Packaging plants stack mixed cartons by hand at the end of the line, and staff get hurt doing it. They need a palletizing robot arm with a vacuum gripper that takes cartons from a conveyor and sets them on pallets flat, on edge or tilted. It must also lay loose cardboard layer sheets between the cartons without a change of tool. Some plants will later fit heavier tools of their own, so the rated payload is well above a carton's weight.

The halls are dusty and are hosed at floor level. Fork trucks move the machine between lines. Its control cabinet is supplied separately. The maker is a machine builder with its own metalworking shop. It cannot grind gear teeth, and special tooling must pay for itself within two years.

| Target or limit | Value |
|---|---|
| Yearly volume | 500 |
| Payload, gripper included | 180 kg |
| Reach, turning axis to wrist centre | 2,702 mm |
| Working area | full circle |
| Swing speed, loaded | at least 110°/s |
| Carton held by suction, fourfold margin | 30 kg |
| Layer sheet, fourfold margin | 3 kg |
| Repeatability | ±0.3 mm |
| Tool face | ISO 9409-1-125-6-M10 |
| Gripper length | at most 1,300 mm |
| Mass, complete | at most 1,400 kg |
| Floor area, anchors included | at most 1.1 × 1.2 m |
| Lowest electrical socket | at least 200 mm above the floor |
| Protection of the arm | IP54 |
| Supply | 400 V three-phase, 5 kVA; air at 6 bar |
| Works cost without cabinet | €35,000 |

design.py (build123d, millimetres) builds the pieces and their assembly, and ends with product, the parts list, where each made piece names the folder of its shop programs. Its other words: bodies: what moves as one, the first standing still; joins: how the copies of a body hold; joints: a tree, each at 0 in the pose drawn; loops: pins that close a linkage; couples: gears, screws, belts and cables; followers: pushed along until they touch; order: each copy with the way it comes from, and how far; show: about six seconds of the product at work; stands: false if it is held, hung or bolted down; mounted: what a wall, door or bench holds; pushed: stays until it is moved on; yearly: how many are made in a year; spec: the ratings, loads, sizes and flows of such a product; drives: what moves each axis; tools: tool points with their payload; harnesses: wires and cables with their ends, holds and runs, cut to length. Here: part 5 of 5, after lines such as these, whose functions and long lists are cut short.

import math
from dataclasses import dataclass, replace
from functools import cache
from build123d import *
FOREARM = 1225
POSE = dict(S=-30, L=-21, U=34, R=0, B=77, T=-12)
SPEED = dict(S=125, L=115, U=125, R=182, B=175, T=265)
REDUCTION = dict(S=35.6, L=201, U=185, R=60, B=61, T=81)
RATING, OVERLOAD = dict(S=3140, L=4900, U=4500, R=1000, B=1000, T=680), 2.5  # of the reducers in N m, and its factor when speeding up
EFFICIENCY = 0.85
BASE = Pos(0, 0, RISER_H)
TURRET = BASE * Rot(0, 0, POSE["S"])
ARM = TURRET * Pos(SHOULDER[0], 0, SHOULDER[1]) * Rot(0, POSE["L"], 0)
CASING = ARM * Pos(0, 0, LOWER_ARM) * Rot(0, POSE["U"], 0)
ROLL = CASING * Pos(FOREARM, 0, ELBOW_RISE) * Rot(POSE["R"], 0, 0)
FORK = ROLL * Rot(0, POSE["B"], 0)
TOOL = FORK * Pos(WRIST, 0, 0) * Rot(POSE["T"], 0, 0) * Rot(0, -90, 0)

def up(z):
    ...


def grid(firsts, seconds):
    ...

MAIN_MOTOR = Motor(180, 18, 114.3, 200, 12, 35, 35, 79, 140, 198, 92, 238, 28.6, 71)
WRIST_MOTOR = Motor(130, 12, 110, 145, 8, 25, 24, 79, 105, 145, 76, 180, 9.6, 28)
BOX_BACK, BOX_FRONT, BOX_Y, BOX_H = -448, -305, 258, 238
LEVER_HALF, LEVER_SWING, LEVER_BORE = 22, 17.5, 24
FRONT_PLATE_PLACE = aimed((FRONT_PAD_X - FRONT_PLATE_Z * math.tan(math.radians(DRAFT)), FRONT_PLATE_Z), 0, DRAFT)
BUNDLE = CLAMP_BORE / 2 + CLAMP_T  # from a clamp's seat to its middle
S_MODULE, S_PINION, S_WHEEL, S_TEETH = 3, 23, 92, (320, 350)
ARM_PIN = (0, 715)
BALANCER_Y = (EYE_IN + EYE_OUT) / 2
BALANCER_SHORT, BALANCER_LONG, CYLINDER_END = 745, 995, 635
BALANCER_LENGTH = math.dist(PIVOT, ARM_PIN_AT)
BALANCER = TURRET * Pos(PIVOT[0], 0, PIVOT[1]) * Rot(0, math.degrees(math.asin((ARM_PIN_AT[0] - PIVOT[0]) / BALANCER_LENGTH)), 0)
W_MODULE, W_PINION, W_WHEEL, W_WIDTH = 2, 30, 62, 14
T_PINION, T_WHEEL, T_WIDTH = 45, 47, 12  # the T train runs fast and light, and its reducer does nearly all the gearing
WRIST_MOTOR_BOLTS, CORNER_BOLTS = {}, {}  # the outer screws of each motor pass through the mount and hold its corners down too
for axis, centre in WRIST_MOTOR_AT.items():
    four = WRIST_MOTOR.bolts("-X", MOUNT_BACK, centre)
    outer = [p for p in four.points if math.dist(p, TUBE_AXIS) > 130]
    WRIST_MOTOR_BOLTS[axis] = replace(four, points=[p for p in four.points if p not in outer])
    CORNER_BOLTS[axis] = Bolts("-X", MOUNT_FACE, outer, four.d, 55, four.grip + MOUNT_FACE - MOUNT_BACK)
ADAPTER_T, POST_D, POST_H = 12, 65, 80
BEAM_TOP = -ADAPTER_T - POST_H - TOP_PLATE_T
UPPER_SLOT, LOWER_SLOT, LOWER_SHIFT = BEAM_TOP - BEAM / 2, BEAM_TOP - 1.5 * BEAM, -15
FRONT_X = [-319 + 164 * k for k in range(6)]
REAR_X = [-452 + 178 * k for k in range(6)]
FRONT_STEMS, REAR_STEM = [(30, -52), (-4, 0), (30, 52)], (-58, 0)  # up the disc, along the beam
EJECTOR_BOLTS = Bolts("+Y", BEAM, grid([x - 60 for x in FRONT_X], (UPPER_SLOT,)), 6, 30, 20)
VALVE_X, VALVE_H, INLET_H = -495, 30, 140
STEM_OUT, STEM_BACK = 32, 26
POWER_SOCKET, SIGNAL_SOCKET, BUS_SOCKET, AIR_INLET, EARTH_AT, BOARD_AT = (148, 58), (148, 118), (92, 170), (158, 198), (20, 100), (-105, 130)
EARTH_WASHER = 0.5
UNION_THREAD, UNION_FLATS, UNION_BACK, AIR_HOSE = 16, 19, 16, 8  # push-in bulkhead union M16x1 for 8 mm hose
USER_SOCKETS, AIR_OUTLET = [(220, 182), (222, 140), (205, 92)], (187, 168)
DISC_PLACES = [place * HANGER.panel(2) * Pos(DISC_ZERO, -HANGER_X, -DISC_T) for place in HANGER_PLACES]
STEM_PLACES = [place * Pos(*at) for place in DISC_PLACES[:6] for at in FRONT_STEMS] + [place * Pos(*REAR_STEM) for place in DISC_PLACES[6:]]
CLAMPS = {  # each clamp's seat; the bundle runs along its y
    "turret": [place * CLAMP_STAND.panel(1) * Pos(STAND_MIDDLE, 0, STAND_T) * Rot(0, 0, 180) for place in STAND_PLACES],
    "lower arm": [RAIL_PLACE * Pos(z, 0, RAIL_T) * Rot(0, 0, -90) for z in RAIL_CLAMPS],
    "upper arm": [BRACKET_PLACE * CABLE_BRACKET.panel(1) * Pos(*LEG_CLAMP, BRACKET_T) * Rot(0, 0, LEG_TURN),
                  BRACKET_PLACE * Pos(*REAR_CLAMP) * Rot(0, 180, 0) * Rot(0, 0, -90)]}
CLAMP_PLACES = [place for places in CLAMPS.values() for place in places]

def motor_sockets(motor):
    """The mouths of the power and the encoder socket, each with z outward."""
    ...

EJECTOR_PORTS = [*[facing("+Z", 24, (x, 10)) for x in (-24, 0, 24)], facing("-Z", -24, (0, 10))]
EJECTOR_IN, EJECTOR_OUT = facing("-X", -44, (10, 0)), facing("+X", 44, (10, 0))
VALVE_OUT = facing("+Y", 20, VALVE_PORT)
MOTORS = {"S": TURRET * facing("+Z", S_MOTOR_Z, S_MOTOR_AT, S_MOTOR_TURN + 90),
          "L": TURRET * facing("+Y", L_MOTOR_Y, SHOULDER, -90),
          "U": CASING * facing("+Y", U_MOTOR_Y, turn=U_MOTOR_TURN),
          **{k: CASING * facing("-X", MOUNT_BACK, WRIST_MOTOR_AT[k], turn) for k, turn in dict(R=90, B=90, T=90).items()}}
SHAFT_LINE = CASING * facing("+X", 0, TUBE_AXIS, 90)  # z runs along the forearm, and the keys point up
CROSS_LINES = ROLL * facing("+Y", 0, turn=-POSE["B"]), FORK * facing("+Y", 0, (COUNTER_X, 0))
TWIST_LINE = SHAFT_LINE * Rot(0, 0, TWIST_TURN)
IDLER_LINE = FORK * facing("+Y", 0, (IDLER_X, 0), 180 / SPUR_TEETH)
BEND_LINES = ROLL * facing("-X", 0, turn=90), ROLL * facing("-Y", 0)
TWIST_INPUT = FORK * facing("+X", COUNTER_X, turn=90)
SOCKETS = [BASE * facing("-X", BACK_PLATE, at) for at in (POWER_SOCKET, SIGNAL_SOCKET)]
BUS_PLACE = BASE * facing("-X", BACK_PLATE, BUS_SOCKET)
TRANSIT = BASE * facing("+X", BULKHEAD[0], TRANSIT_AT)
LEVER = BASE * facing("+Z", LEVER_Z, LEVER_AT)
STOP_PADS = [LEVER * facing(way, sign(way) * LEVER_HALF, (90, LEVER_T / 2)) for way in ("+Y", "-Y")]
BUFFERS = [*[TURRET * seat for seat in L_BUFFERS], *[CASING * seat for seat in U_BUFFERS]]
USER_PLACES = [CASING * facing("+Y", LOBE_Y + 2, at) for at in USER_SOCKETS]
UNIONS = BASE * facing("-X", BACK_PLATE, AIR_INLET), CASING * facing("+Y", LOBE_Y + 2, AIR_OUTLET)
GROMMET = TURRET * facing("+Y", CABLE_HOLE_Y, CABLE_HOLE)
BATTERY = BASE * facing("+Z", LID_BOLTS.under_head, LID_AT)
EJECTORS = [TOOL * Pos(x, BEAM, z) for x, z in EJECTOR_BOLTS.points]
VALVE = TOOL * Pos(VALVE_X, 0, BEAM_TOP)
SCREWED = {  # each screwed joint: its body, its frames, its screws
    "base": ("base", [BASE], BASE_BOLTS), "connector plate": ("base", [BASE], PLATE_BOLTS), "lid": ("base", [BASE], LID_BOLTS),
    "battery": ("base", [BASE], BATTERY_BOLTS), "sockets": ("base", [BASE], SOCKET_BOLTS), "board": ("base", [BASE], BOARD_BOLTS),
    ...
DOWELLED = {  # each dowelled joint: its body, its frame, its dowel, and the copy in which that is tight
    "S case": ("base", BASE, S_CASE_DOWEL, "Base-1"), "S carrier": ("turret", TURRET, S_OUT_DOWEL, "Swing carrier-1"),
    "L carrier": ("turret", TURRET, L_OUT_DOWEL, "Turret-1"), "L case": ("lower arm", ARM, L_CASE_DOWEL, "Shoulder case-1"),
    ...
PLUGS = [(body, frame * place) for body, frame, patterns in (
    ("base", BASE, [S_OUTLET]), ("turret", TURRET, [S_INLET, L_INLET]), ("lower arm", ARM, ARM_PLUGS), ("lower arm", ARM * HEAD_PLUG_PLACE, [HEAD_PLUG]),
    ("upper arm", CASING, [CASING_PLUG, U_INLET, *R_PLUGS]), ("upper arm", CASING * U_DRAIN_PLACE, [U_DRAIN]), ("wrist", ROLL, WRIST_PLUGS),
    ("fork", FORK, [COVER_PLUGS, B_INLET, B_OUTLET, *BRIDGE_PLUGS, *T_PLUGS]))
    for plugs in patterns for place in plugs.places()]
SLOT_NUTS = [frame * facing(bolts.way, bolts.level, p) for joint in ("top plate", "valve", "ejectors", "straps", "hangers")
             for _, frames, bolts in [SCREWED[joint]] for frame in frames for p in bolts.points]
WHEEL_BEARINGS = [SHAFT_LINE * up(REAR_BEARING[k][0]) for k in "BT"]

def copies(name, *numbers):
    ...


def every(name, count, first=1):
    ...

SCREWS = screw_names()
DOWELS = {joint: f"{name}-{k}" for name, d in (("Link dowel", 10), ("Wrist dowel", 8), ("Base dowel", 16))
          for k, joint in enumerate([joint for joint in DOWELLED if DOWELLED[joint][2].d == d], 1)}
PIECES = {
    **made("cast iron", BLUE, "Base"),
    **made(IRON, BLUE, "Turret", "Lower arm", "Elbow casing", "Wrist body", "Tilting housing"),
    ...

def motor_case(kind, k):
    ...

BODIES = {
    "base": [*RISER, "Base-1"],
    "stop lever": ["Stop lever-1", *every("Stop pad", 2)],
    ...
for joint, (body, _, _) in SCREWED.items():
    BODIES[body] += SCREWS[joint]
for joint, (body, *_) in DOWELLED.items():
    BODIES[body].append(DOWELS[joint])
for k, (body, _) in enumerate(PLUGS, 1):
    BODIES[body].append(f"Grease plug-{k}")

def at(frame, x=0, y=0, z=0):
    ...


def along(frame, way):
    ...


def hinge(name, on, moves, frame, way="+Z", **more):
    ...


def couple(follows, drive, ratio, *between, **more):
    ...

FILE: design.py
JOINTS = [
    hinge("S", "base", "turret", TURRET * up(240)), hinge("L", "turret", "lower arm", ARM, "+Y"), hinge("U", "lower arm", "upper arm", CASING, "+Y"),
    hinge("R", "upper arm", "wrist", ROLL * Pos(-240, 0, 0), "+X"), hinge("B", "wrist", "fork", FORK, "+Y"), hinge("T", "fork", "tool", TOOL * up(40), "-Z"),
    hinge("stop lever", "base", "stop lever", LEVER, range=[-LEVER_SWING, LEVER_SWING]),
    hinge("balancer swing", "turret", "balancer cylinder", BALANCER * Pos(0, BALANCER_Y), "+Y"),
    {"name": "balancer stroke", "type": "slide", "on": "balancer cylinder", "moves": "balancer rod", "at": at(BALANCER, 0, BALANCER_Y, 600),
     "axis": along(BALANCER, "+Z"), "range": [BALANCER_SHORT - BALANCER_LENGTH, BALANCER_LONG - BALANCER_LENGTH]},
    *[hinge(f"{k} rotor", "turret" if k in "SL" else "upper arm", f"{k} rotor", place) for k, place in MOTORS.items()],
    *[hinge(name, on, name, frame) for name, on, frame in (
        ("S centre gear", "turret", TURRET * up(270)), ("R shaft", "upper arm", SHAFT_LINE * up(264)), ("B shaft", "wrist", SHAFT_LINE * up(FOREARM - 54)),
        ("T shaft", "upper arm", WHEEL_BEARINGS[1] * up(6)), ("B input", "wrist", BEND_LINES[1] * up(54)), ("T cross", "fork", CROSS_LINES[0] * up(55)),
        ("T idler", "fork", IDLER_LINE * up(85)), ("T counter", "fork", CROSS_LINES[1] * up(55)), ("T input", "fork", TWIST_INPUT * up(46)))]]
S_STAGE, W_STAGE, T_STAGE = S_WHEEL / S_PINION, W_WHEEL / W_PINION, T_WHEEL / T_PINION
# The B train also turns with R, and the T train with R and B; each couple names only its own axis
COUPLES = [
    couple("S centre gear", "S", REDUCTION["S"], "Swing centre gear-1", "Swing carrier-1", unit=True),
    couple("S rotor", "S centre gear", -S_STAGE, "Swing pinion-1", "Swing centre gear-1"),
    couple("L rotor", "L", -REDUCTION["L"], "Shoulder input-1", "Shoulder case-1", unit=True),
    couple("U rotor", "U", -REDUCTION["U"], "Elbow input-1", "Elbow carrier-1", unit=True),
    couple("R shaft", "R", REDUCTION["R"], "Roll input-1", "Roll carrier-1", unit=True),
    couple("R rotor", "R shaft", W_STAGE, "End pinion-1", "Roll wheel-1"),
    couple("B input", "B", REDUCTION["B"], "Bend input-1", "Bend case-1", unit=True),
    couple("B shaft", "B input", 1, "Bend mitre-1", "Bend mitre-2"),
    couple("B rotor", "B shaft", W_STAGE, "Middle pinion-1", "Bend wheel-1"),
    couple("T input", "T", REDUCTION["T"], "Twist input-1", "Twist carrier-1", unit=True),
    couple("T counter", "T input", -1, "Twist mitre-3", "Twist mitre-4"),
    couple("T idler", "T counter", -1, "Idler gear-1", "Spur gear-2"),
    couple("T cross", "T idler", -1, "Spur gear-1", "Idler gear-1"),
    couple("T shaft", "T cross", -1, "Twist mitre-1", "Twist mitre-2"),
    couple("T rotor", "T shaft", T_STAGE, "Twist pinion-1", "Twist wheel-1")]


def drive(joint, kind, k, motor, stage=1, **more):
    gain = REDUCTION[joint] * stage * EFFICIENCY
    return {"joint": joint, "by": [f"{kind} stator-{k}", f"{kind} rotor-{k}"], "rated": min(int(motor.rated * gain), RATING[joint]),
            "peak": int(min(motor.peak * gain, OVERLOAD * RATING[joint])), "speed": SPEED[joint], "brake": True, **more}


DRIVES = [drive("S", "Main", 1, MAIN_MOTOR, S_STAGE), drive("L", "Main", 2, MAIN_MOTOR), drive("U", "Main", 3, MAIN_MOTOR),
          drive("R", "Wrist", 1, WRIST_MOTOR, W_STAGE), drive("B", "Wrist", 2, WRIST_MOTOR, W_STAGE, **{"with": "R"}),
          drive("T", "Wrist", 3, WRIST_MOTOR, T_STAGE, **{"with": "B"})]  # the T motor turns with R as well

# Bearing rings, dowels and lip seals are drawn at their nominal sizes, the standoffs without the knurl that clinches them,
# and the inlet tubes without the collets that grip them; what sits on a shaft has retaining compound too
PRESSED = [
    *[(s, "Board plate-1") for s in every("Standoff", 4)], *[(d, "Elbow casing-1") for d in every("Mount dowel", 2)], ("Tool dowel-1", "Tool flange-1"),
    ("Tube seal-1", "Swing centre gear-1"), ("Trunnion seal-1", "Tilting housing-1"),
    *zip(every("Clamp liner", len(CLAMP_PLACES)), every("Saddle clamp", len(CLAMP_PLACES))), ("Grommet-1", "Turret-1"), ("Cable transit-1", "Base-1"),
    *[(DOWELS[joint], host) for joint, (*_, host) in DOWELLED.items()], ("Idler pin-1", "Tilting housing-1"), ("Blanking plug-1", "Ejector-6"),
    ("Balancer pin-1", "Turret-1"), ("Balancer pin-2", "Lower arm-1"),
    ("Inner ring 6010-1", "Roll shaft-1"), ("Outer ring 6010-1", "Elbow casing-1"), *grid(("Inner ring 6006-1", *every("Needle bearing", 2)), ("Bend shaft-1",)),
    ("Inner ring 6010-2", "Bend mitre-1"), ("Inner ring 6010-3", "Bend mitre-2"), ("Inner ring 6202-2", "Twist shaft-1"), ("Inner ring 6006-2", "Twist wheel-1"),
    *[(c, f"Cross shaft-{k}") for k in (1, 2) for c in every("Inner ring 30202", 2, 2 * k - 1)],
    *[(c, f"Cartridge-{k}") for k in (1, 2) for c in every("Outer ring 30202", 2, 2 * k - 1)],
    ("Outer ring 6202-1", "Idler gear-1"), ("Inner ring 6814-1", "Cartridge-1"), ("Outer ring 6814-1", "Tilting housing-1"),
    *grid(every("Inlet tube", 2), ("Valve-1", "Y fitting-1"))]
SNAPPED = list(zip(every("Large cup", 18) + every("Small cup", 6), every("Cup stem", 24)))
WELDED = [  # MAG fillet and butt welds
    *grid(copies("Riser front tube", 1, 2), copies("Riser side tube", 1, 2)), *grid(copies("Riser front tube", 3, 4), copies("Riser side tube", 3, 4)),
    *[pair for tube in ("Riser front tube", "Riser side tube") for k in (1, 2) for pair in (copies(tube, k, k + 2), (f"{tube}-{k + 2}", "Riser top-1"))],
    *zip(every("Riser foot", 4), copies("Riser front tube", 1, 2, 1, 2)), *grid(every("Riser pad", 4), ("Riser top-1",))]
GLUED = grid(every("Stop pad", 2), ("Stop lever-1",))


# ---------------------------------------------------------------- order of assembly
def put(names, frame=BASE, way="+Z", travel=150):
    return {"put": [names] if isinstance(names, str) else names, "from": along(frame, way), "travel": travel}


def tighten(*joints):
    steps = []
    for joint in joints:
        _, frames, bolts = SCREWED[joint]
        ways = {}
        for k, name in enumerate(SCREWS[joint]):
            ways.setdefault(tuple(along(frames[k // len(bolts.points)], bolts.way)), []).append(name)
        steps += [{"put": names, "from": list(way), "travel": bolts.length + 25} for way, names in ways.items()]
    return steps


def one_by_one(*steps):
    return [{**step, "put": [name]} for step in steps for name in step["put"]]


def group(name, first, *steps):
    return {"group": name, "steps": [{"put": [first] if isinstance(first, str) else first}, *steps]}


def bearing(size, k):
    return [f"Inner ring {size}-{k}", f"Outer ring {size}-{k}"]


def motor(kind, k):
    return [*motor_case(kind, k), f"{kind} rotor-{k}"]


def reducer(name, inner="input"):
    return [f"{name} {part}-1" for part in ("case", "carrier", inner)]


def motor_steps(axis, kind, k, o_ring, *on_shaft):
    place = MOTORS[axis]
    fitted = [*[put(c, place, "-Z") for c in on_shaft], *tighten(f"{axis} pinion")] if on_shaft else []
    return [group(f"{axis} motor", motor(kind, k), put(f"O-ring-{o_ring}", place, "-Z"), *fitted), put(f"@{axis} motor", place, travel=300), *tighten(f"{axis} motor")]


def cartridge_steps(k, joint):
    line = CROSS_LINES[k - 1]
    return [group(joint, f"Cartridge-{k}", put(bearing(30202, 2 * k - 1), line, "-Z"), put(f"Cross shaft-{k}", line), put(f"Small shim-{k + 4}", line),
                  put(bearing(30202, 2 * k), line), put(f"Small shim-{k + 1}", line, "-Z"), put(every("Key 5", 2, 2 * k + 1), line, "+X"),
                  put(f"Twist mitre-{k + 1}", line, "-Z"), put(f"End washer-{k + 3}", line, "-Z"), *tighten(f"{joint} mitre")),
            put(f"@{joint}", line), *tighten(joint)]


def pin(joint):
    _, frame, dowel, _ = DOWELLED[joint]
    return put(DOWELS[joint], frame, dowel.way, 30)


def plug_steps(*bodies):
    return [put(f"Grease plug-{k}", place, travel=30) for k, (body, place) in enumerate(PLUGS, 1) if body in bodies]


def clamp_steps(k, place):
    name = f"Saddle clamp-{k}"
    return [group(f"{name} lined", name, put(f"Clamp liner-{k}", place, "+Y")), put(f"@{name} lined", place, *(("+Y", 300) if k == 1 else ("+Z", 40)))]


def disc_steps(name, place, cups, first):
    return [group(f"{name} with cups", name, put(every("Cup stem", len(cups), first), place, "-Z"), put(every("Stem nut", len(cups), first), place),
                  put(cups, place, "-Z")), put(f"@{name} with cups", place, "-Z")]


ORDER = [
    {"put": ["Base-1"]}, put("Front plate-1", FRONT_PLATE_PLACE), *tighten("front plate"),
    pin("S case"), put(reducer("Swing", "centre gear")), *tighten("S case"), put("Tube seal-1"), put("Swing O-ring-1"),
    group("lever", "Stop lever-1", *[put(f"Stop pad-{k}", place) for k, place in enumerate(STOP_PADS, 1)]), put("@lever"), put("Lever bush-1"), *tighten("lever"),
    # the base hangs in a turn-over stand while the carrier's screws are driven from below
    pin("S carrier"), put("Turret-1"), *tighten("S carrier"), put("Guide tube-1", travel=700), *tighten("tube", "clip"),
    *[put(f"Buffer-{k}", BUFFERS[k - 1], travel=30) for k in (1, 2)],
    *motor_steps("S", "Main", 1, 1, "Swing pinion-1", "Swing pinion washer-1"),
    group("shoulder reducer", reducer("Shoulder"), put(["O-ring-7", "Port O-ring-1"], ARM, "+Y")),
    pin("L carrier"), put("@shoulder reducer", ARM, "-Y", 400), *tighten("L carrier"),
    pin("L case"), put("Lower arm-1", ARM, "-Y", 400), *tighten("L case"), *motor_steps("L", "Main", 2, 2),
    put("Arm cover-1", ARM, "+Y"), *tighten("arm cover"),
    group("elbow", "Elbow casing-1", pin("U case"), put(reducer("Elbow"), ARM, "-Y", 300), *tighten("U case"), put("O-ring-8", ARM, "-Y"),
          put("Buffer-3", BUFFERS[2], travel=30)),
    pin("U carrier"), put("@elbow", ARM, "+Y", 400), *tighten("U carrier"), *motor_steps("U", "Main", 3, 3),
    pin("forearm"), put("Forearm-1", SHAFT_LINE), *tighten("forearm"),
    pin("R case"), put(reducer("Roll"), SHAFT_LINE), *tighten("R case"),
    group("outer shaft", "Roll shaft-1", put("Snap ring 50-1", SHAFT_LINE, "-Z"), put(bearing(6010, 1), SHAFT_LINE, "-Z"), put(every("Key 6", 2), SHAFT_LINE, "+X"),
          put("Roll wheel-1", SHAFT_LINE, "-Z"), put("Dog screw-1", SHAFT_LINE, "+Y", 30)),
    put("@outer shaft", SHAFT_LINE, "-Z", 1200),
    group("wrist", "Bend shaft-1", put("Needle bearing-1", SHAFT_LINE, "-Z", 200), put("Needle bearing-2", SHAFT_LINE, travel=200),
          put("Snap ring 30-3", SHAFT_LINE), put("Key 6-4", SHAFT_LINE, "+X"), put("Bend mitre-1", SHAFT_LINE), put("Snap ring 30-4", SHAFT_LINE),
          put("Large shim-1", SHAFT_LINE, "-Z", 1100), put(bearing(6010, 2), SHAFT_LINE, "-Z", 1100),
          put("Wrist body-1", SHAFT_LINE, travel=250), put("Bearing sleeve-1", SHAFT_LINE, "-Z", 1100)),
    pin("R carrier"), put("@wrist", SHAFT_LINE, travel=900), *one_by_one(*tighten("R carrier")),
    # a drift through the open nose backs the B shaft while its rear bearing goes on, so that no force passes through the front one
    put("Snap ring 30-2", SHAFT_LINE, "-Z"), put("Wave washer-1", SHAFT_LINE, "-Z"), put(bearing(6006, 1), SHAFT_LINE, "-Z"),
    {"put": ["Key 6-3"], "path": [along(SHAFT_LINE, (5, 0, 0)), along(SHAFT_LINE, (0, 0, -150))]}, put("Bend wheel-1", SHAFT_LINE, "-Z"),
    put("Snap ring 30-1", SHAFT_LINE, "-Z"),
    group("inner shaft", "Twist shaft-1", put("Snap ring 15-3", SHAFT_LINE), put("Key 5-2", TWIST_LINE, "+X"), put("Twist mitre-1", SHAFT_LINE),
          put("Small shim-1", SHAFT_LINE), put(bearing(6202, 2), SHAFT_LINE), put("Snap ring 15-4", SHAFT_LINE)),
    put("@inner shaft", SHAFT_LINE, travel=1200), put("Snap ring 15-2", SHAFT_LINE, "-Z"),
    {"put": ["Key 5-1"], "path": [along(TWIST_LINE, (8, 0, 0)), along(TWIST_LINE, (0, 0, -150))]},
    group("twist wheel", "Twist wheel-1", put("Hub washer-1", SHAFT_LINE, "-Z"), put(bearing(6006, 2), SHAFT_LINE, "-Z")),
    put("@twist wheel", SHAFT_LINE, "-Z"), put("Snap ring 15-1", SHAFT_LINE, "-Z"),
    put("Nose cap-1", SHAFT_LINE), *tighten("nose"),
    group("mount", "Motor mount-1", put("Wave washer-2", SHAFT_LINE)),
    put(every("Mount dowel", 2), SHAFT_LINE, "-Z"), put("@mount", SHAFT_LINE, "-Z", 400), *tighten("mount"),
    *motor_steps("R", "Wrist", 1, 4, "Pinion spacer-1", "End pinion-1", "Pinion washer-1"),
    *motor_steps("B", "Wrist", 2, 5, "Middle pinion-1", "Pinion spacer-2", "Pinion washer-2"),
    *motor_steps("T", "Wrist", 3, 6, "Twist pinion-1", "Pinion spacer-3", "Pinion washer-3"), *tighten(*[f"{k} corners" for k in CORNER_BOLTS]),
    # the screws of the bend reducer's case stand in the fork as it goes on, and the fork is tilted to bring each clear of the neck for the key
    *plug_steps("wrist"), group("fork", "Tilting housing-1", *tighten("B case")), put("@fork", FORK, "+X", 300),
    # the bearing is pressed onto the mitre gear on the bench, and the two are pushed onto the reducer's input by hand
    group("bend mitre", "Bend mitre-2", put("Large shim-2", FORK, "-Y"), put(bearing(6010, 3), FORK, "-Y")),
    group("bend reducer", reducer("Bend"), put("@bend mitre", FORK, "+Y"), put("Snap ring 30-5", FORK, "+Y")),
    pin("B carrier"), pin("B case"),
    put("@bend reducer", FORK, "-Y", 200), *tighten("B carrier"), put("Round cover-1", FORK, "-Y"), *tighten("round cover"),
    *cartridge_steps(1, "trunnion"), put("Trunnion seal-1", FORK, "+Y"), put(bearing(6814, 1), FORK, "+Y"), *cartridge_steps(2, "counter"),
    put(every("Spur gear", 2), FORK, "+Y"), put(every("End washer", 2), FORK, "+Y"), *tighten("sun gear", "counter gear"), put("Idler pin-1", FORK, "+Y"),
    group("idler", "Idler gear-1", put(bearing(6202, 1), FORK, "+Y")), put("@idler", FORK, "+Y"), put("End washer-3", FORK, "+Y"), *tighten("idler"),
    put("Gear cover-1", FORK, "+Y"), *tighten("gear cover"),
    group("twist reducer", reducer("Twist"), put("Small shim-4", FORK, "-X"), put("Key 5-7", TWIST_INPUT, "+X"), put("Twist mitre-4", FORK, "-X"),
          put("End washer-6", FORK, "-X"), *tighten("input mitre")),
    pin("T case"), put("@twist reducer", FORK, "+X"), *tighten("T case"),
    pin("flange"), put("Tool flange-1", FORK, "+X"), *tighten("flange"), put("Tool dowel-1", FORK, "+X"),
    *plug_steps("base", "turret", "lower arm", "upper arm", "fork"),
    put(every("Balancer pin", 2), ARM, "-Y", 300), put("Cable guard-1", ARM, "-Y", 300), *tighten("guard"),
    put(["Balancer cylinder-1", "Balancer rod-1"], ARM, "-Y", 300), put("Keeper-1", ARM, "-Y"), *tighten("pivot"), put("Pivot cap-1", ARM, "-Y"),
    *tighten("pivot cap"), put("Rail spacer-1", ARM, "-Y"), put("Harness rail-1", ARM, "-Y"), *tighten("rail", "arm pin"),
    put(every("Forklift bracket", 2), TURRET, "+Y"), put(every("Forklift bracket", 2, 3), TURRET, "-Y"), *tighten("forklift"),
    group("upper stop", "Stop block-1", put("Buffer-4", BUFFERS[3], travel=30)), put("@upper stop", CASING), *tighten("stop block"),
    *one_by_one(put(every("Clamp stand", 4), travel=400), *tighten("stands")), put("Cable bracket-1", CASING, "-X", 200), *tighten("bracket"),
    *[step for k, place in enumerate(CLAMP_PLACES, 1) for step in clamp_steps(k, place)],
    put("Grommet-1", GROMMET, travel=60), put("Cable transit-1", TRANSIT, "-Z", 260),
    *tighten(*[f"{body} clamps" for body in CLAMPS]),
    put("Motor guard-1", CASING, "-X", 250), *tighten("motor guard"),
    group("user plate", "User plate-1", put(["Fieldbus socket-1", *every("User socket", 2), "Air union-2"], CASING, "+Y"),
          put([*every("Socket nut", 3), "Union nut-2"], CASING, "-Y")), put("@user plate", CASING, "+Y"), *tighten("user plate"),
    group("board plate", "Board plate-1", put(every("Standoff", 4), BASE, "-X"), put(["Battery board-1", "Earth lock washer-1"], BASE, "+X"),
          *tighten("board", "earth"), put("Entry cover-1", BASE, "-X"), *tighten("entry cover")),
    put("@board plate", BASE, "-X"), *tighten("board plate"),
    group("connector plate", "Connector plate-1",
          put(["Power socket-1", "Signal socket-1", "Base bus socket-1", "Air union-1", "Inlet plug-1", "Blank cover-1"], BASE, "-X"),
          *tighten("sockets", "blank cover"), *one_by_one(put(["Socket nut-4", *copies("Union nut", 3, 1)], BASE, "+X"))),
    put("@connector plate", BASE, "-X"), *tighten("connector plate"),
    put("Battery lid-1", travel=40), *tighten("lid"), put("Battery box-1", travel=50), *tighten("battery"),
    group("riser top", "Riser top-1", put(every("Riser pad", 4), BASE, "-Z")),
    group("riser", every("Riser foot", 4), *[put(every(tube, 2, k)) for k in (1, 3) for tube in ("Riser front tube", "Riser side tube")], put("@riser top"),
          pin("front pad"), pin("rear pad")),
    put("@riser", BASE, "-Z"), *one_by_one(put(every("Base washer", 8), travel=60), *tighten("base")),  # a crane lowers the robot onto the riser
    group("post", "Post-1", put("Adapter-1", TOOL), *tighten("post top")), put("@post", TOOL, "-Z"), *tighten("adapter"),
    put("Top plate-1", TOOL, "-Z"), *tighten("post foot"),
    group("gripper", "Beam-1", put("Beam-2", TOOL, "-Z"), put(every("Slot nut", len(SLOT_NUTS)), TOOL, "+X", 1200),
          put(every("Strap", 4), TOOL, "-Y"), *tighten("straps"), put(every("Hanger", 6), TOOL, "-Y"), put(every("Hanger", 6, 7), TOOL, "+Y"), *tighten("hangers"),
          put(every("Ejector", 6), TOOL, "+Y"), *tighten("ejectors"), put("Blanking plug-1", TOOL, "+X", 30),
          *[step for k in range(6) for step in disc_steps(f"Rear disc-{k + 1}", DISC_PLACES[k + 6], [f"Small cup-{k + 1}"], k + 19)],
          *[step for k in range(6) for step in disc_steps(f"Front disc-{k + 1}", DISC_PLACES[k], every("Large cup", 3, 3 * k + 1), 3 * k + 1)],
          *tighten("discs"), put("Valve-1", TOOL), *tighten("valve"), put(every("Inlet tube", 2), TOOL), put("Y fitting-1", TOOL)),
    put("@gripper", TOOL, "-Z"), *one_by_one(*tighten("top plate"))]

# ---------------------------------------------------------------- wiring and air
# The controller's cabinet holds the drives, their fuses and the stop circuit; its two cables end at the base's sockets.
#   400 V, three phases from each of six drives, 16 A and 40 A peak (S, L, U) or 6 A and 16 A peak (R, B, T): power socket, one power cable a motor
#   earth: a core of each power cable, to the motor and through its bare flange to the casting; a lead to the board plate
#   24 V brakes, 1 A each, from the cabinet's brake relays: two cores of each power cable
#   5 V encoders, 0.15 A each, and their serial lines: signal socket, battery board, one screened cable a motor; the screens (FG) pass
#   through the board to the signal socket, and are earthed at the board's standoffs
#   3.6 V encoder backup: battery box, battery board, two cores of each encoder cable
#   24 V user lines, fieldbus and air at 6 bar: signal socket, bus socket and air union, to the plate on the elbow casing
# The gripper stands unplugged: the user leads its air and two of the 24 V lines for its valve from the elbow casing along the forearm.
# The harness is laid with S at 0. Through S the power and user cables are stripped to their loose cores, which bear 1,100 degrees
# of twist a metre and more, and the screened cables are thin enough for the 420 that the upright stretch asks.
ENCODER_PLUGS = dict(J4="SLU", J5="RBT")
ENCODER_CORES = [("+5V", "red"), ("GND", "black"), ("BAT{}", "orange"), ("GND", "brown"), ("{}P", "blue"), ("{}N", "white"), ("FG", "screen")]
TRUNK_NETS = ["+5V", "GND", "+5V", "GND", *[axis + line for axis in POSE for line in "PN"], "FG"]
# Pin and colour of each core. The motors' M23 and M17 inserts are 5+PE: the third place is the leading earth contact, bonded to the shell.
POWER_CORES = {"U": (1, "red"), "V": (2, "white"), "W": (6, "black"), "PE": (3, "green-yellow"), "BRAKE+": (4, "brown"), "BRAKE-": (5, "blue")}
USER_LINES = {"Fieldbus socket-1": 5, "User socket-1": 8, "User socket-2": 8}
COLOURS = ["white", "brown", "green", "yellow", "grey", "pink", "blue", "red"]


def end(on, by, frame, z=0, way="+Z", **more):
    return {"on": on, "by": by, "at": at(frame, z=z), "out": along(frame, way), **more}


def contacts(frame, z, columns, rows, pitch):
    places = grid([pitch * (k - (columns - 1) / 2) for k in range(columns)], [pitch * (k - (rows - 1) / 2) for k in range(rows)])
    return {str(k + 1): at(frame, *p, z) for k, p in enumerate(places)}


def lead(frame, *points):
    return [at(frame, *p) for p in points]


def breakout(frame, place, way):
    return {"at": at(frame, *place), "along": along(frame, tuple(Vector(way).normalized()))}


def motor_ends(axis, kind, k, leaves=None):
    power, encoder = (MOTORS[axis] * socket for socket in motor_sockets(MAIN_MOTOR if kind == "Main" else WRIST_MOTOR))
    keyed = {"keyed": "by the length of its branch"}
    more = {**keyed, **({"exit": along(MOTORS[axis], leaves)} if leaves else {})}
    return {f"{axis} power": end(f"{kind} brake-{k}", "M23 6" if kind == "Main" else "M17 6", power, **more),
            f"{axis} encoder": end(f"Main encoder-{k}" if kind == "Main" else f"Wrist brake-{k}", "M12 8", encoder, **(keyed if axis == "U" else more))}


def power_cores(axis):
    """Net, pin of the plug, contact of the power socket, size, colour and amps of each core; the brakes have a module of their own."""
    k, (size, amps) = list(POSE).index(axis), (4, 16) if axis in "SLU" else (1.5, 6)
    return [("PE" if core == "PE" else f"{axis}_{core}", pin,
             *((4 * k + n + 1, size, colour, amps * (core != "PE")) if n < 4 else (2 * k + n + 21, 0.5, colour, 1)))
            for n, (core, (pin, colour)) in enumerate(POWER_CORES.items())]


def user_cores(k):
    return [(f"USER{k}_{n + 1}", n + 1, 8 * k + n + 5, 0.5, colour, 0.5) for n, colour in enumerate(COLOURS)]


STRIPPED = [  # the cables whose jackets end above S: their socket, their jacket's end, their plug, kind, diameter and cores
    *[("power", "L jacket" if axis == "L" else "jackets", f"{axis} power", *(("6x4", 13) if axis in "SLU" else ("6x1.5", 11)), power_cores(axis)) for axis in POSE],
    *[("signal", "jackets", f"user {k}", "8x0.5", 7.5, user_cores(k)) for k in (2, 3)]]


def encoder_cable(axis):
    first = len(ENCODER_CORES) * (list(POSE).index(axis) % 3)
    return {"kind": "6x0.14 screened twisted-pair PTFE robot cable", "d": 4.6, "from": "J4" if axis in "SLU" else "J5", "to": f"{axis} encoder",
            "cores": [[net.format(axis), str(first + n), str(n), colour, 0.15 * (net != "FG")] for n, (net, colour) in enumerate(ENCODER_CORES, 1)]}


def jacket_end(place, way):
    return {"by": "strip", "body": "turret", "at": at(place), "along": along(place, way)}


def sleeved(*via):  # a loose leather wrap, drawn tight
    return {"via": list(via), "cover": "grey sleeve"}


MAIN_HARNESS = {
    "name": "Arm", "after": SCREWS["upper arm clamps"][-1],  # the bundle is laid first and the clamps shut over it

    "ends": {"power": end("Power socket-1", "ferrule", SOCKETS[0], -14, "-Z", pins=contacts(SOCKETS[0], -14, 10, 4, 7.5)),
             "signal": end("Signal socket-1", "ferrule", SOCKETS[1], -14, "-Z", pins=contacts(SOCKETS[1], -14, 10, 4, 7.5)),
             "bus": end("Base bus socket-1", "M12 5", BUS_PLACE, -16, "-Z"),
             "jackets": jacket_end(CLAMP_PLACES[0] * Pos(0, -55, BUNDLE), "+Y"), "L jacket": jacket_end(GROMMET * up(-35), "+Z"),
             "earth": {"on": SCREWS["earth"][0], "by": "ring M4", "at": at(BASE, BOX_BACK + EARTH_WASHER, *EARTH_AT), "out": [0, 0, -1], "row": [1, 0, 0]},
             **{ref: {"board": "Battery board-1", "ref": ref} for ref in ("J3", *ENCODER_PLUGS)},
             "air in": end("Air union-1", "fitting", UNIONS[0], -16, "-Z"), "air out": end("Air union-2", "fitting", UNIONS[1], -16, "-Z"),
             **motor_ends("S", "Main", 1, "+Y"), **motor_ends("L", "Main", 2, "+Y"), **motor_ends("U", "Main", 3, "-Z"),
             **motor_ends("R", "Wrist", 1), **motor_ends("B", "Wrist", 2), **motor_ends("T", "Wrist", 3),
             **{f"user {k + 1}": end(name, f"M12 {poles}", USER_PLACES[k], -16, "-Z", keyed="by the length of its branch")
                for k, (name, poles) in enumerate(USER_LINES.items())}},
    "holds": {"c1": {"by": "Cable transit-1", "at": at(TRANSIT, z=16), "along": along(TRANSIT, "+Z")},
              **{f"c{k + 1}": {"by": f"Clamp liner-{k}", "at": at(place, z=BUNDLE), "along": along(place, "+Y")} for k, place in enumerate(CLAMP_PLACES, 1)},
              "S": breakout(TURRET, (-10, -170, 610), (-0.5, 0, 0.6)), "cheek": {"by": "Grommet-1", "at": at(GROMMET, z=16), "along": along(GROMMET, "+Z")},
              "U": breakout(CASING, (-115, 170, 180), (0.2, 1, -0.4)), "user": breakout(CASING, (150, 165, 97), (1, -1, 0))},
    "runs": [sleeved("power", 300, "c1"), sleeved("signal", 305, "c1"), sleeved("J4", 265, "c1"), sleeved("J5", 245, "c1"), ["air in", 320, "c1"], ["bus", 255, "c1"],
             ["signal", 330, *lead(BASE, (-345, 10, 170)), "J3"], ["power", 205, *lead(BASE, (-400, 60, 40)), "earth"],
             sleeved("c1", 765, *lead(BASE, (-70, -6, 62)), *lead(TURRET, (-8, -14, 200), (-8, -14, 420), (-10, 40, 505), (-60, 98, 485)), "jackets", 55, "c2"),
             sleeved("c1", 775, *lead(BASE, (-50, 30, 56)), *lead(TURRET, (20, 16, 200), (20, 16, 410), (70, 56, 475), (160, 110, 454)), "L jacket", 51, "cheek"),
             ["cheek", 195, *lead(TURRET, (190, 300, 460)), "L power"], ["cheek", 240, *lead(TURRET, (200, 315, 490)), "L encoder"],
             sleeved("c2", 230, *lead(TURRET, (-283, 66, 466)), "c3"), sleeved("c3", 300, *lead(TURRET, (-268, -152, 466)), "c4"), sleeved("c4", 238, "c5"),
             sleeved("c4", 270, *lead(TURRET, (0, -160, 510)), "S"), ["S", 112, "S power"], ["S", 150, "S encoder"],
             sleeved("c5", 650, *lead(TURRET, (214, -200, 488), (296, -210, 621)), "c6"),
             sleeved("c6", 441, "c7"), sleeved("c7", 519, *lead(ARM, (-72, -196, 1020)), "c8"), sleeved("c8", 245, *lead(CASING, (-128, -122, 186)), "c9"),
             sleeved("c9", 203, "U"), ["U", 140, "U power"], ["U", 265, *lead(CASING, (-135, 330, 165)), "U encoder"],
             *[["c9", length + extra, *lead(CASING, *way), f"{axis} {plug}"] for plug, extra in (("power", 0), ("encoder", 15)) for axis, length, *way in (
                 ("R", 275, (-135, 95, 290)), ("B", 400, (-125, 85, 310), (-135, 10, 410)), ("T", 310, (-105, 75, 265), (-118, 5, 310)))],
             sleeved("c9", 472, *lead(CASING, (-100, 125, 212), (-30, 180, 170), (40, 182, 118), (110, 181, 97)), "user"),
             *[["user", length, *lead(CASING, (x, 125, z - 10)), name]
               for name, length, (x, z) in zip(("user 1", "user 2", "user 3", "air out"), (165, 135, 90, 185), (*USER_SOCKETS, AIR_OUTLET))]],
    "wires": [["PE", "power.37", "earth.1", "4 mm2 green-yellow"],
              *[[net, f"{socket}.{contact}", f"{jacket}.{8 * k + n}", f"{size} mm2 PTFE flex 600 V {colour}", amps]
                for k, (socket, jacket, *_, cores) in enumerate(STRIPPED) for n, (net, _, contact, size, colour, amps) in enumerate(cores, 1)]],
    "cables": [*[{"kind": f"{kind} robot cable 600 V", "d": d, "from": jacket, "to": plug,
                  "cores": [[net, str(8 * k + n), str(pin), f"{colour} {size} mm2", amps] for n, (net, pin, _, size, colour, amps) in enumerate(cores, 1)]}
                 for k, (_, jacket, plug, kind, d, cores) in enumerate(STRIPPED)],
               *[encoder_cable(axis) for axis in POSE],
               {"kind": "16x0.25 screened twisted-pair cable", "d": 8, "from": "signal", "to": "J3",
                "cores": [[net, str(n + 1), str(n + 1), "screen" if net == "FG" else COLOURS[n % 8], 0.45 if n < 4 else 0.05] for n, net in enumerate(TRUNK_NETS)]},
               {"kind": "4x0.25 screened twisted-pair PTFE robot cable", "d": 4.6, "from": "bus", "to": "user 1",
                "cores": [[f"BUS{n}", str(n), str(n), colour, 0.5] for n, colour in enumerate(["screen", *COLOURS[:4]], 1)]},
               {"kind": "PU hose 8x5", "d": AIR_HOSE, "from": "air in", "to": "air out"}]}
BATTERY_LEAD = {
    "name": "Battery lead", "after": "Battery lid-1",
    "ends": {"pack": end("Battery box-1", "lead", BATTERY, -22, "-Z", pitch=2.5, row=[1, 0, 0]), "J1": {"board": "Battery board-1", "ref": "J1"}},
    "runs": [["pack", 190, *lead(BASE, (-365, -175, 165)), "J1"]],
    "wires": [["PACK1", "pack.1", "J1.1", "AWG24 red", 0.01], ["GND", "pack.2", "J1.2", "AWG24 black", 0.01]]}


def hose(name, start, points, finish, **more):
    """A blue hose of the gripper, cut to the length of a fair curve through its points."""
    way = lead(TOOL, *points)
    curve = Edge.make_spline([Vector(p) for p in (start["at"], *way, finish["at"])], [Vector(start["out"]), -Vector(finish["out"])])
    return {"name": name, "ends": {"a": start, "b": finish}, "runs": [["a", round(curve.length) + 1, *way, "b"]],
            "cables": [{"kind": "blue PU hose 6x4", "d": 6, "from": "a", "to": "b"}], **more}


def station_hoses(k):
    """Compressed air to one ejector, and its vacuum to three front cups and one rear cup."""
    ejector, x = f"Ejector-{k + 1}", EJECTOR_BOLTS.points[k][0]
    ports = [end(ejector, "fitting", EJECTORS[k] * port) for port in EJECTOR_PORTS]
    stems = [end(f"Cup stem-{n + 1}", "fitting", STEM_PLACES[n], STEM_BACK) for n in (3 * k, 3 * k + 1, 3 * k + 2, 18 + k)]
    source = end(f"Ejector-{k}", "fitting", EJECTORS[k - 1] * EJECTOR_OUT) if k else end("Valve-1", "fitting", VALVE * VALVE_OUT)
    hoses = [hose(f"Air {k + 1}", source, [], end(ejector, "fitting", EJECTORS[k] * EJECTOR_IN)),
             hose(f"Rear vacuum {k + 1}", ports[3], [(REAR_X[k] + 72, 24, -212), (REAR_X[k] + 46, -20, -238)], stems[3], after=f"@Rear disc-{k + 1} with cups")]
    for n, (_, offset) in enumerate(FRONT_STEMS):
        stem = FRONT_X[k] + offset
        crest = (x + 24 * (n - 1) + stem) / 2
        crest = math.copysign(max(abs(crest), POST_D / 2 + 12), crest)
        hoses.append(hose(f"Vacuum {3 * k + n + 1}", ports[n], [(crest, 8, BEAM_TOP + 48 + 9 * ((k + n) % 3)), (stem, -56, LOWER_SLOT + 35)], stems[n]))
    return hoses


HARNESSES = [MAIN_HARNESS, BATTERY_LEAD, *[one for k in range(len(FRONT_X)) for one in station_hoses(k)]]

product = {
    "name": "Six-axis handling robot, 180 kg, with suction bar",
    "yearly": 500,
    "pieces": PIECES,
    "bodies": BODIES,
    "joins": [[a, b, how] for how, pairs in dict(press=PRESSED, snap=SNAPPED, weld=WELDED, glue=GLUED).items() for a, b in pairs],
    "joints": JOINTS,
    "loops": [{"between": ["balancer rod", "lower arm"], "at": at(ARM, 0, BALANCER_Y, ARM_PIN[1]), "axis": along(ARM, "+Y")}],
    "couples": COUPLES,
    "followers": [{"joint": "stop lever", "between": ["Stop lever-1", "Turret-1"], "pushed": True}],
    "drives": DRIVES,
    "tools": [{"on": "Tool flange-1", "at": at(TOOL), "payload_kg": 180}],  # the gripper counts toward it, and the cups hold far less
    "harnesses": HARNESSES,
    "order": ORDER,
    "show": [
        {"move": {"L": 42, "U": -12, "B": -30}, "seconds": 1.2},
        {"move": {"L": 10, "U": -18, "B": 8}, "seconds": 1},
        {"move": {"S": 185, "L": 10, "U": -18, "R": 25, "B": 8, "T": 100}, "seconds": 2},
        {"move": {"S": 185, "L": 66, "U": -40, "R": 0, "B": -26, "T": 100}, "seconds": 1.2},
        {"move": {"S": 0, "L": 0, "U": 0, "R": 0, "B": 0, "T": 0}, "seconds": 2}],
    "stands": False,
    "mounted": every("Riser foot", 4),
    "spec": {"grams": 1_215_000,
             "volts": 400, "watts": 5000, "ip": 54, "mates": [["Tool flange-1", "PCD 125"]],
             "flows": [{"of": "air", "bar": 6, "in": at(VALVE, z=VALVE_H + INLET_H + 28), "out": at(VALVE * VALVE_OUT, z=-2), "bore": 3}]}}
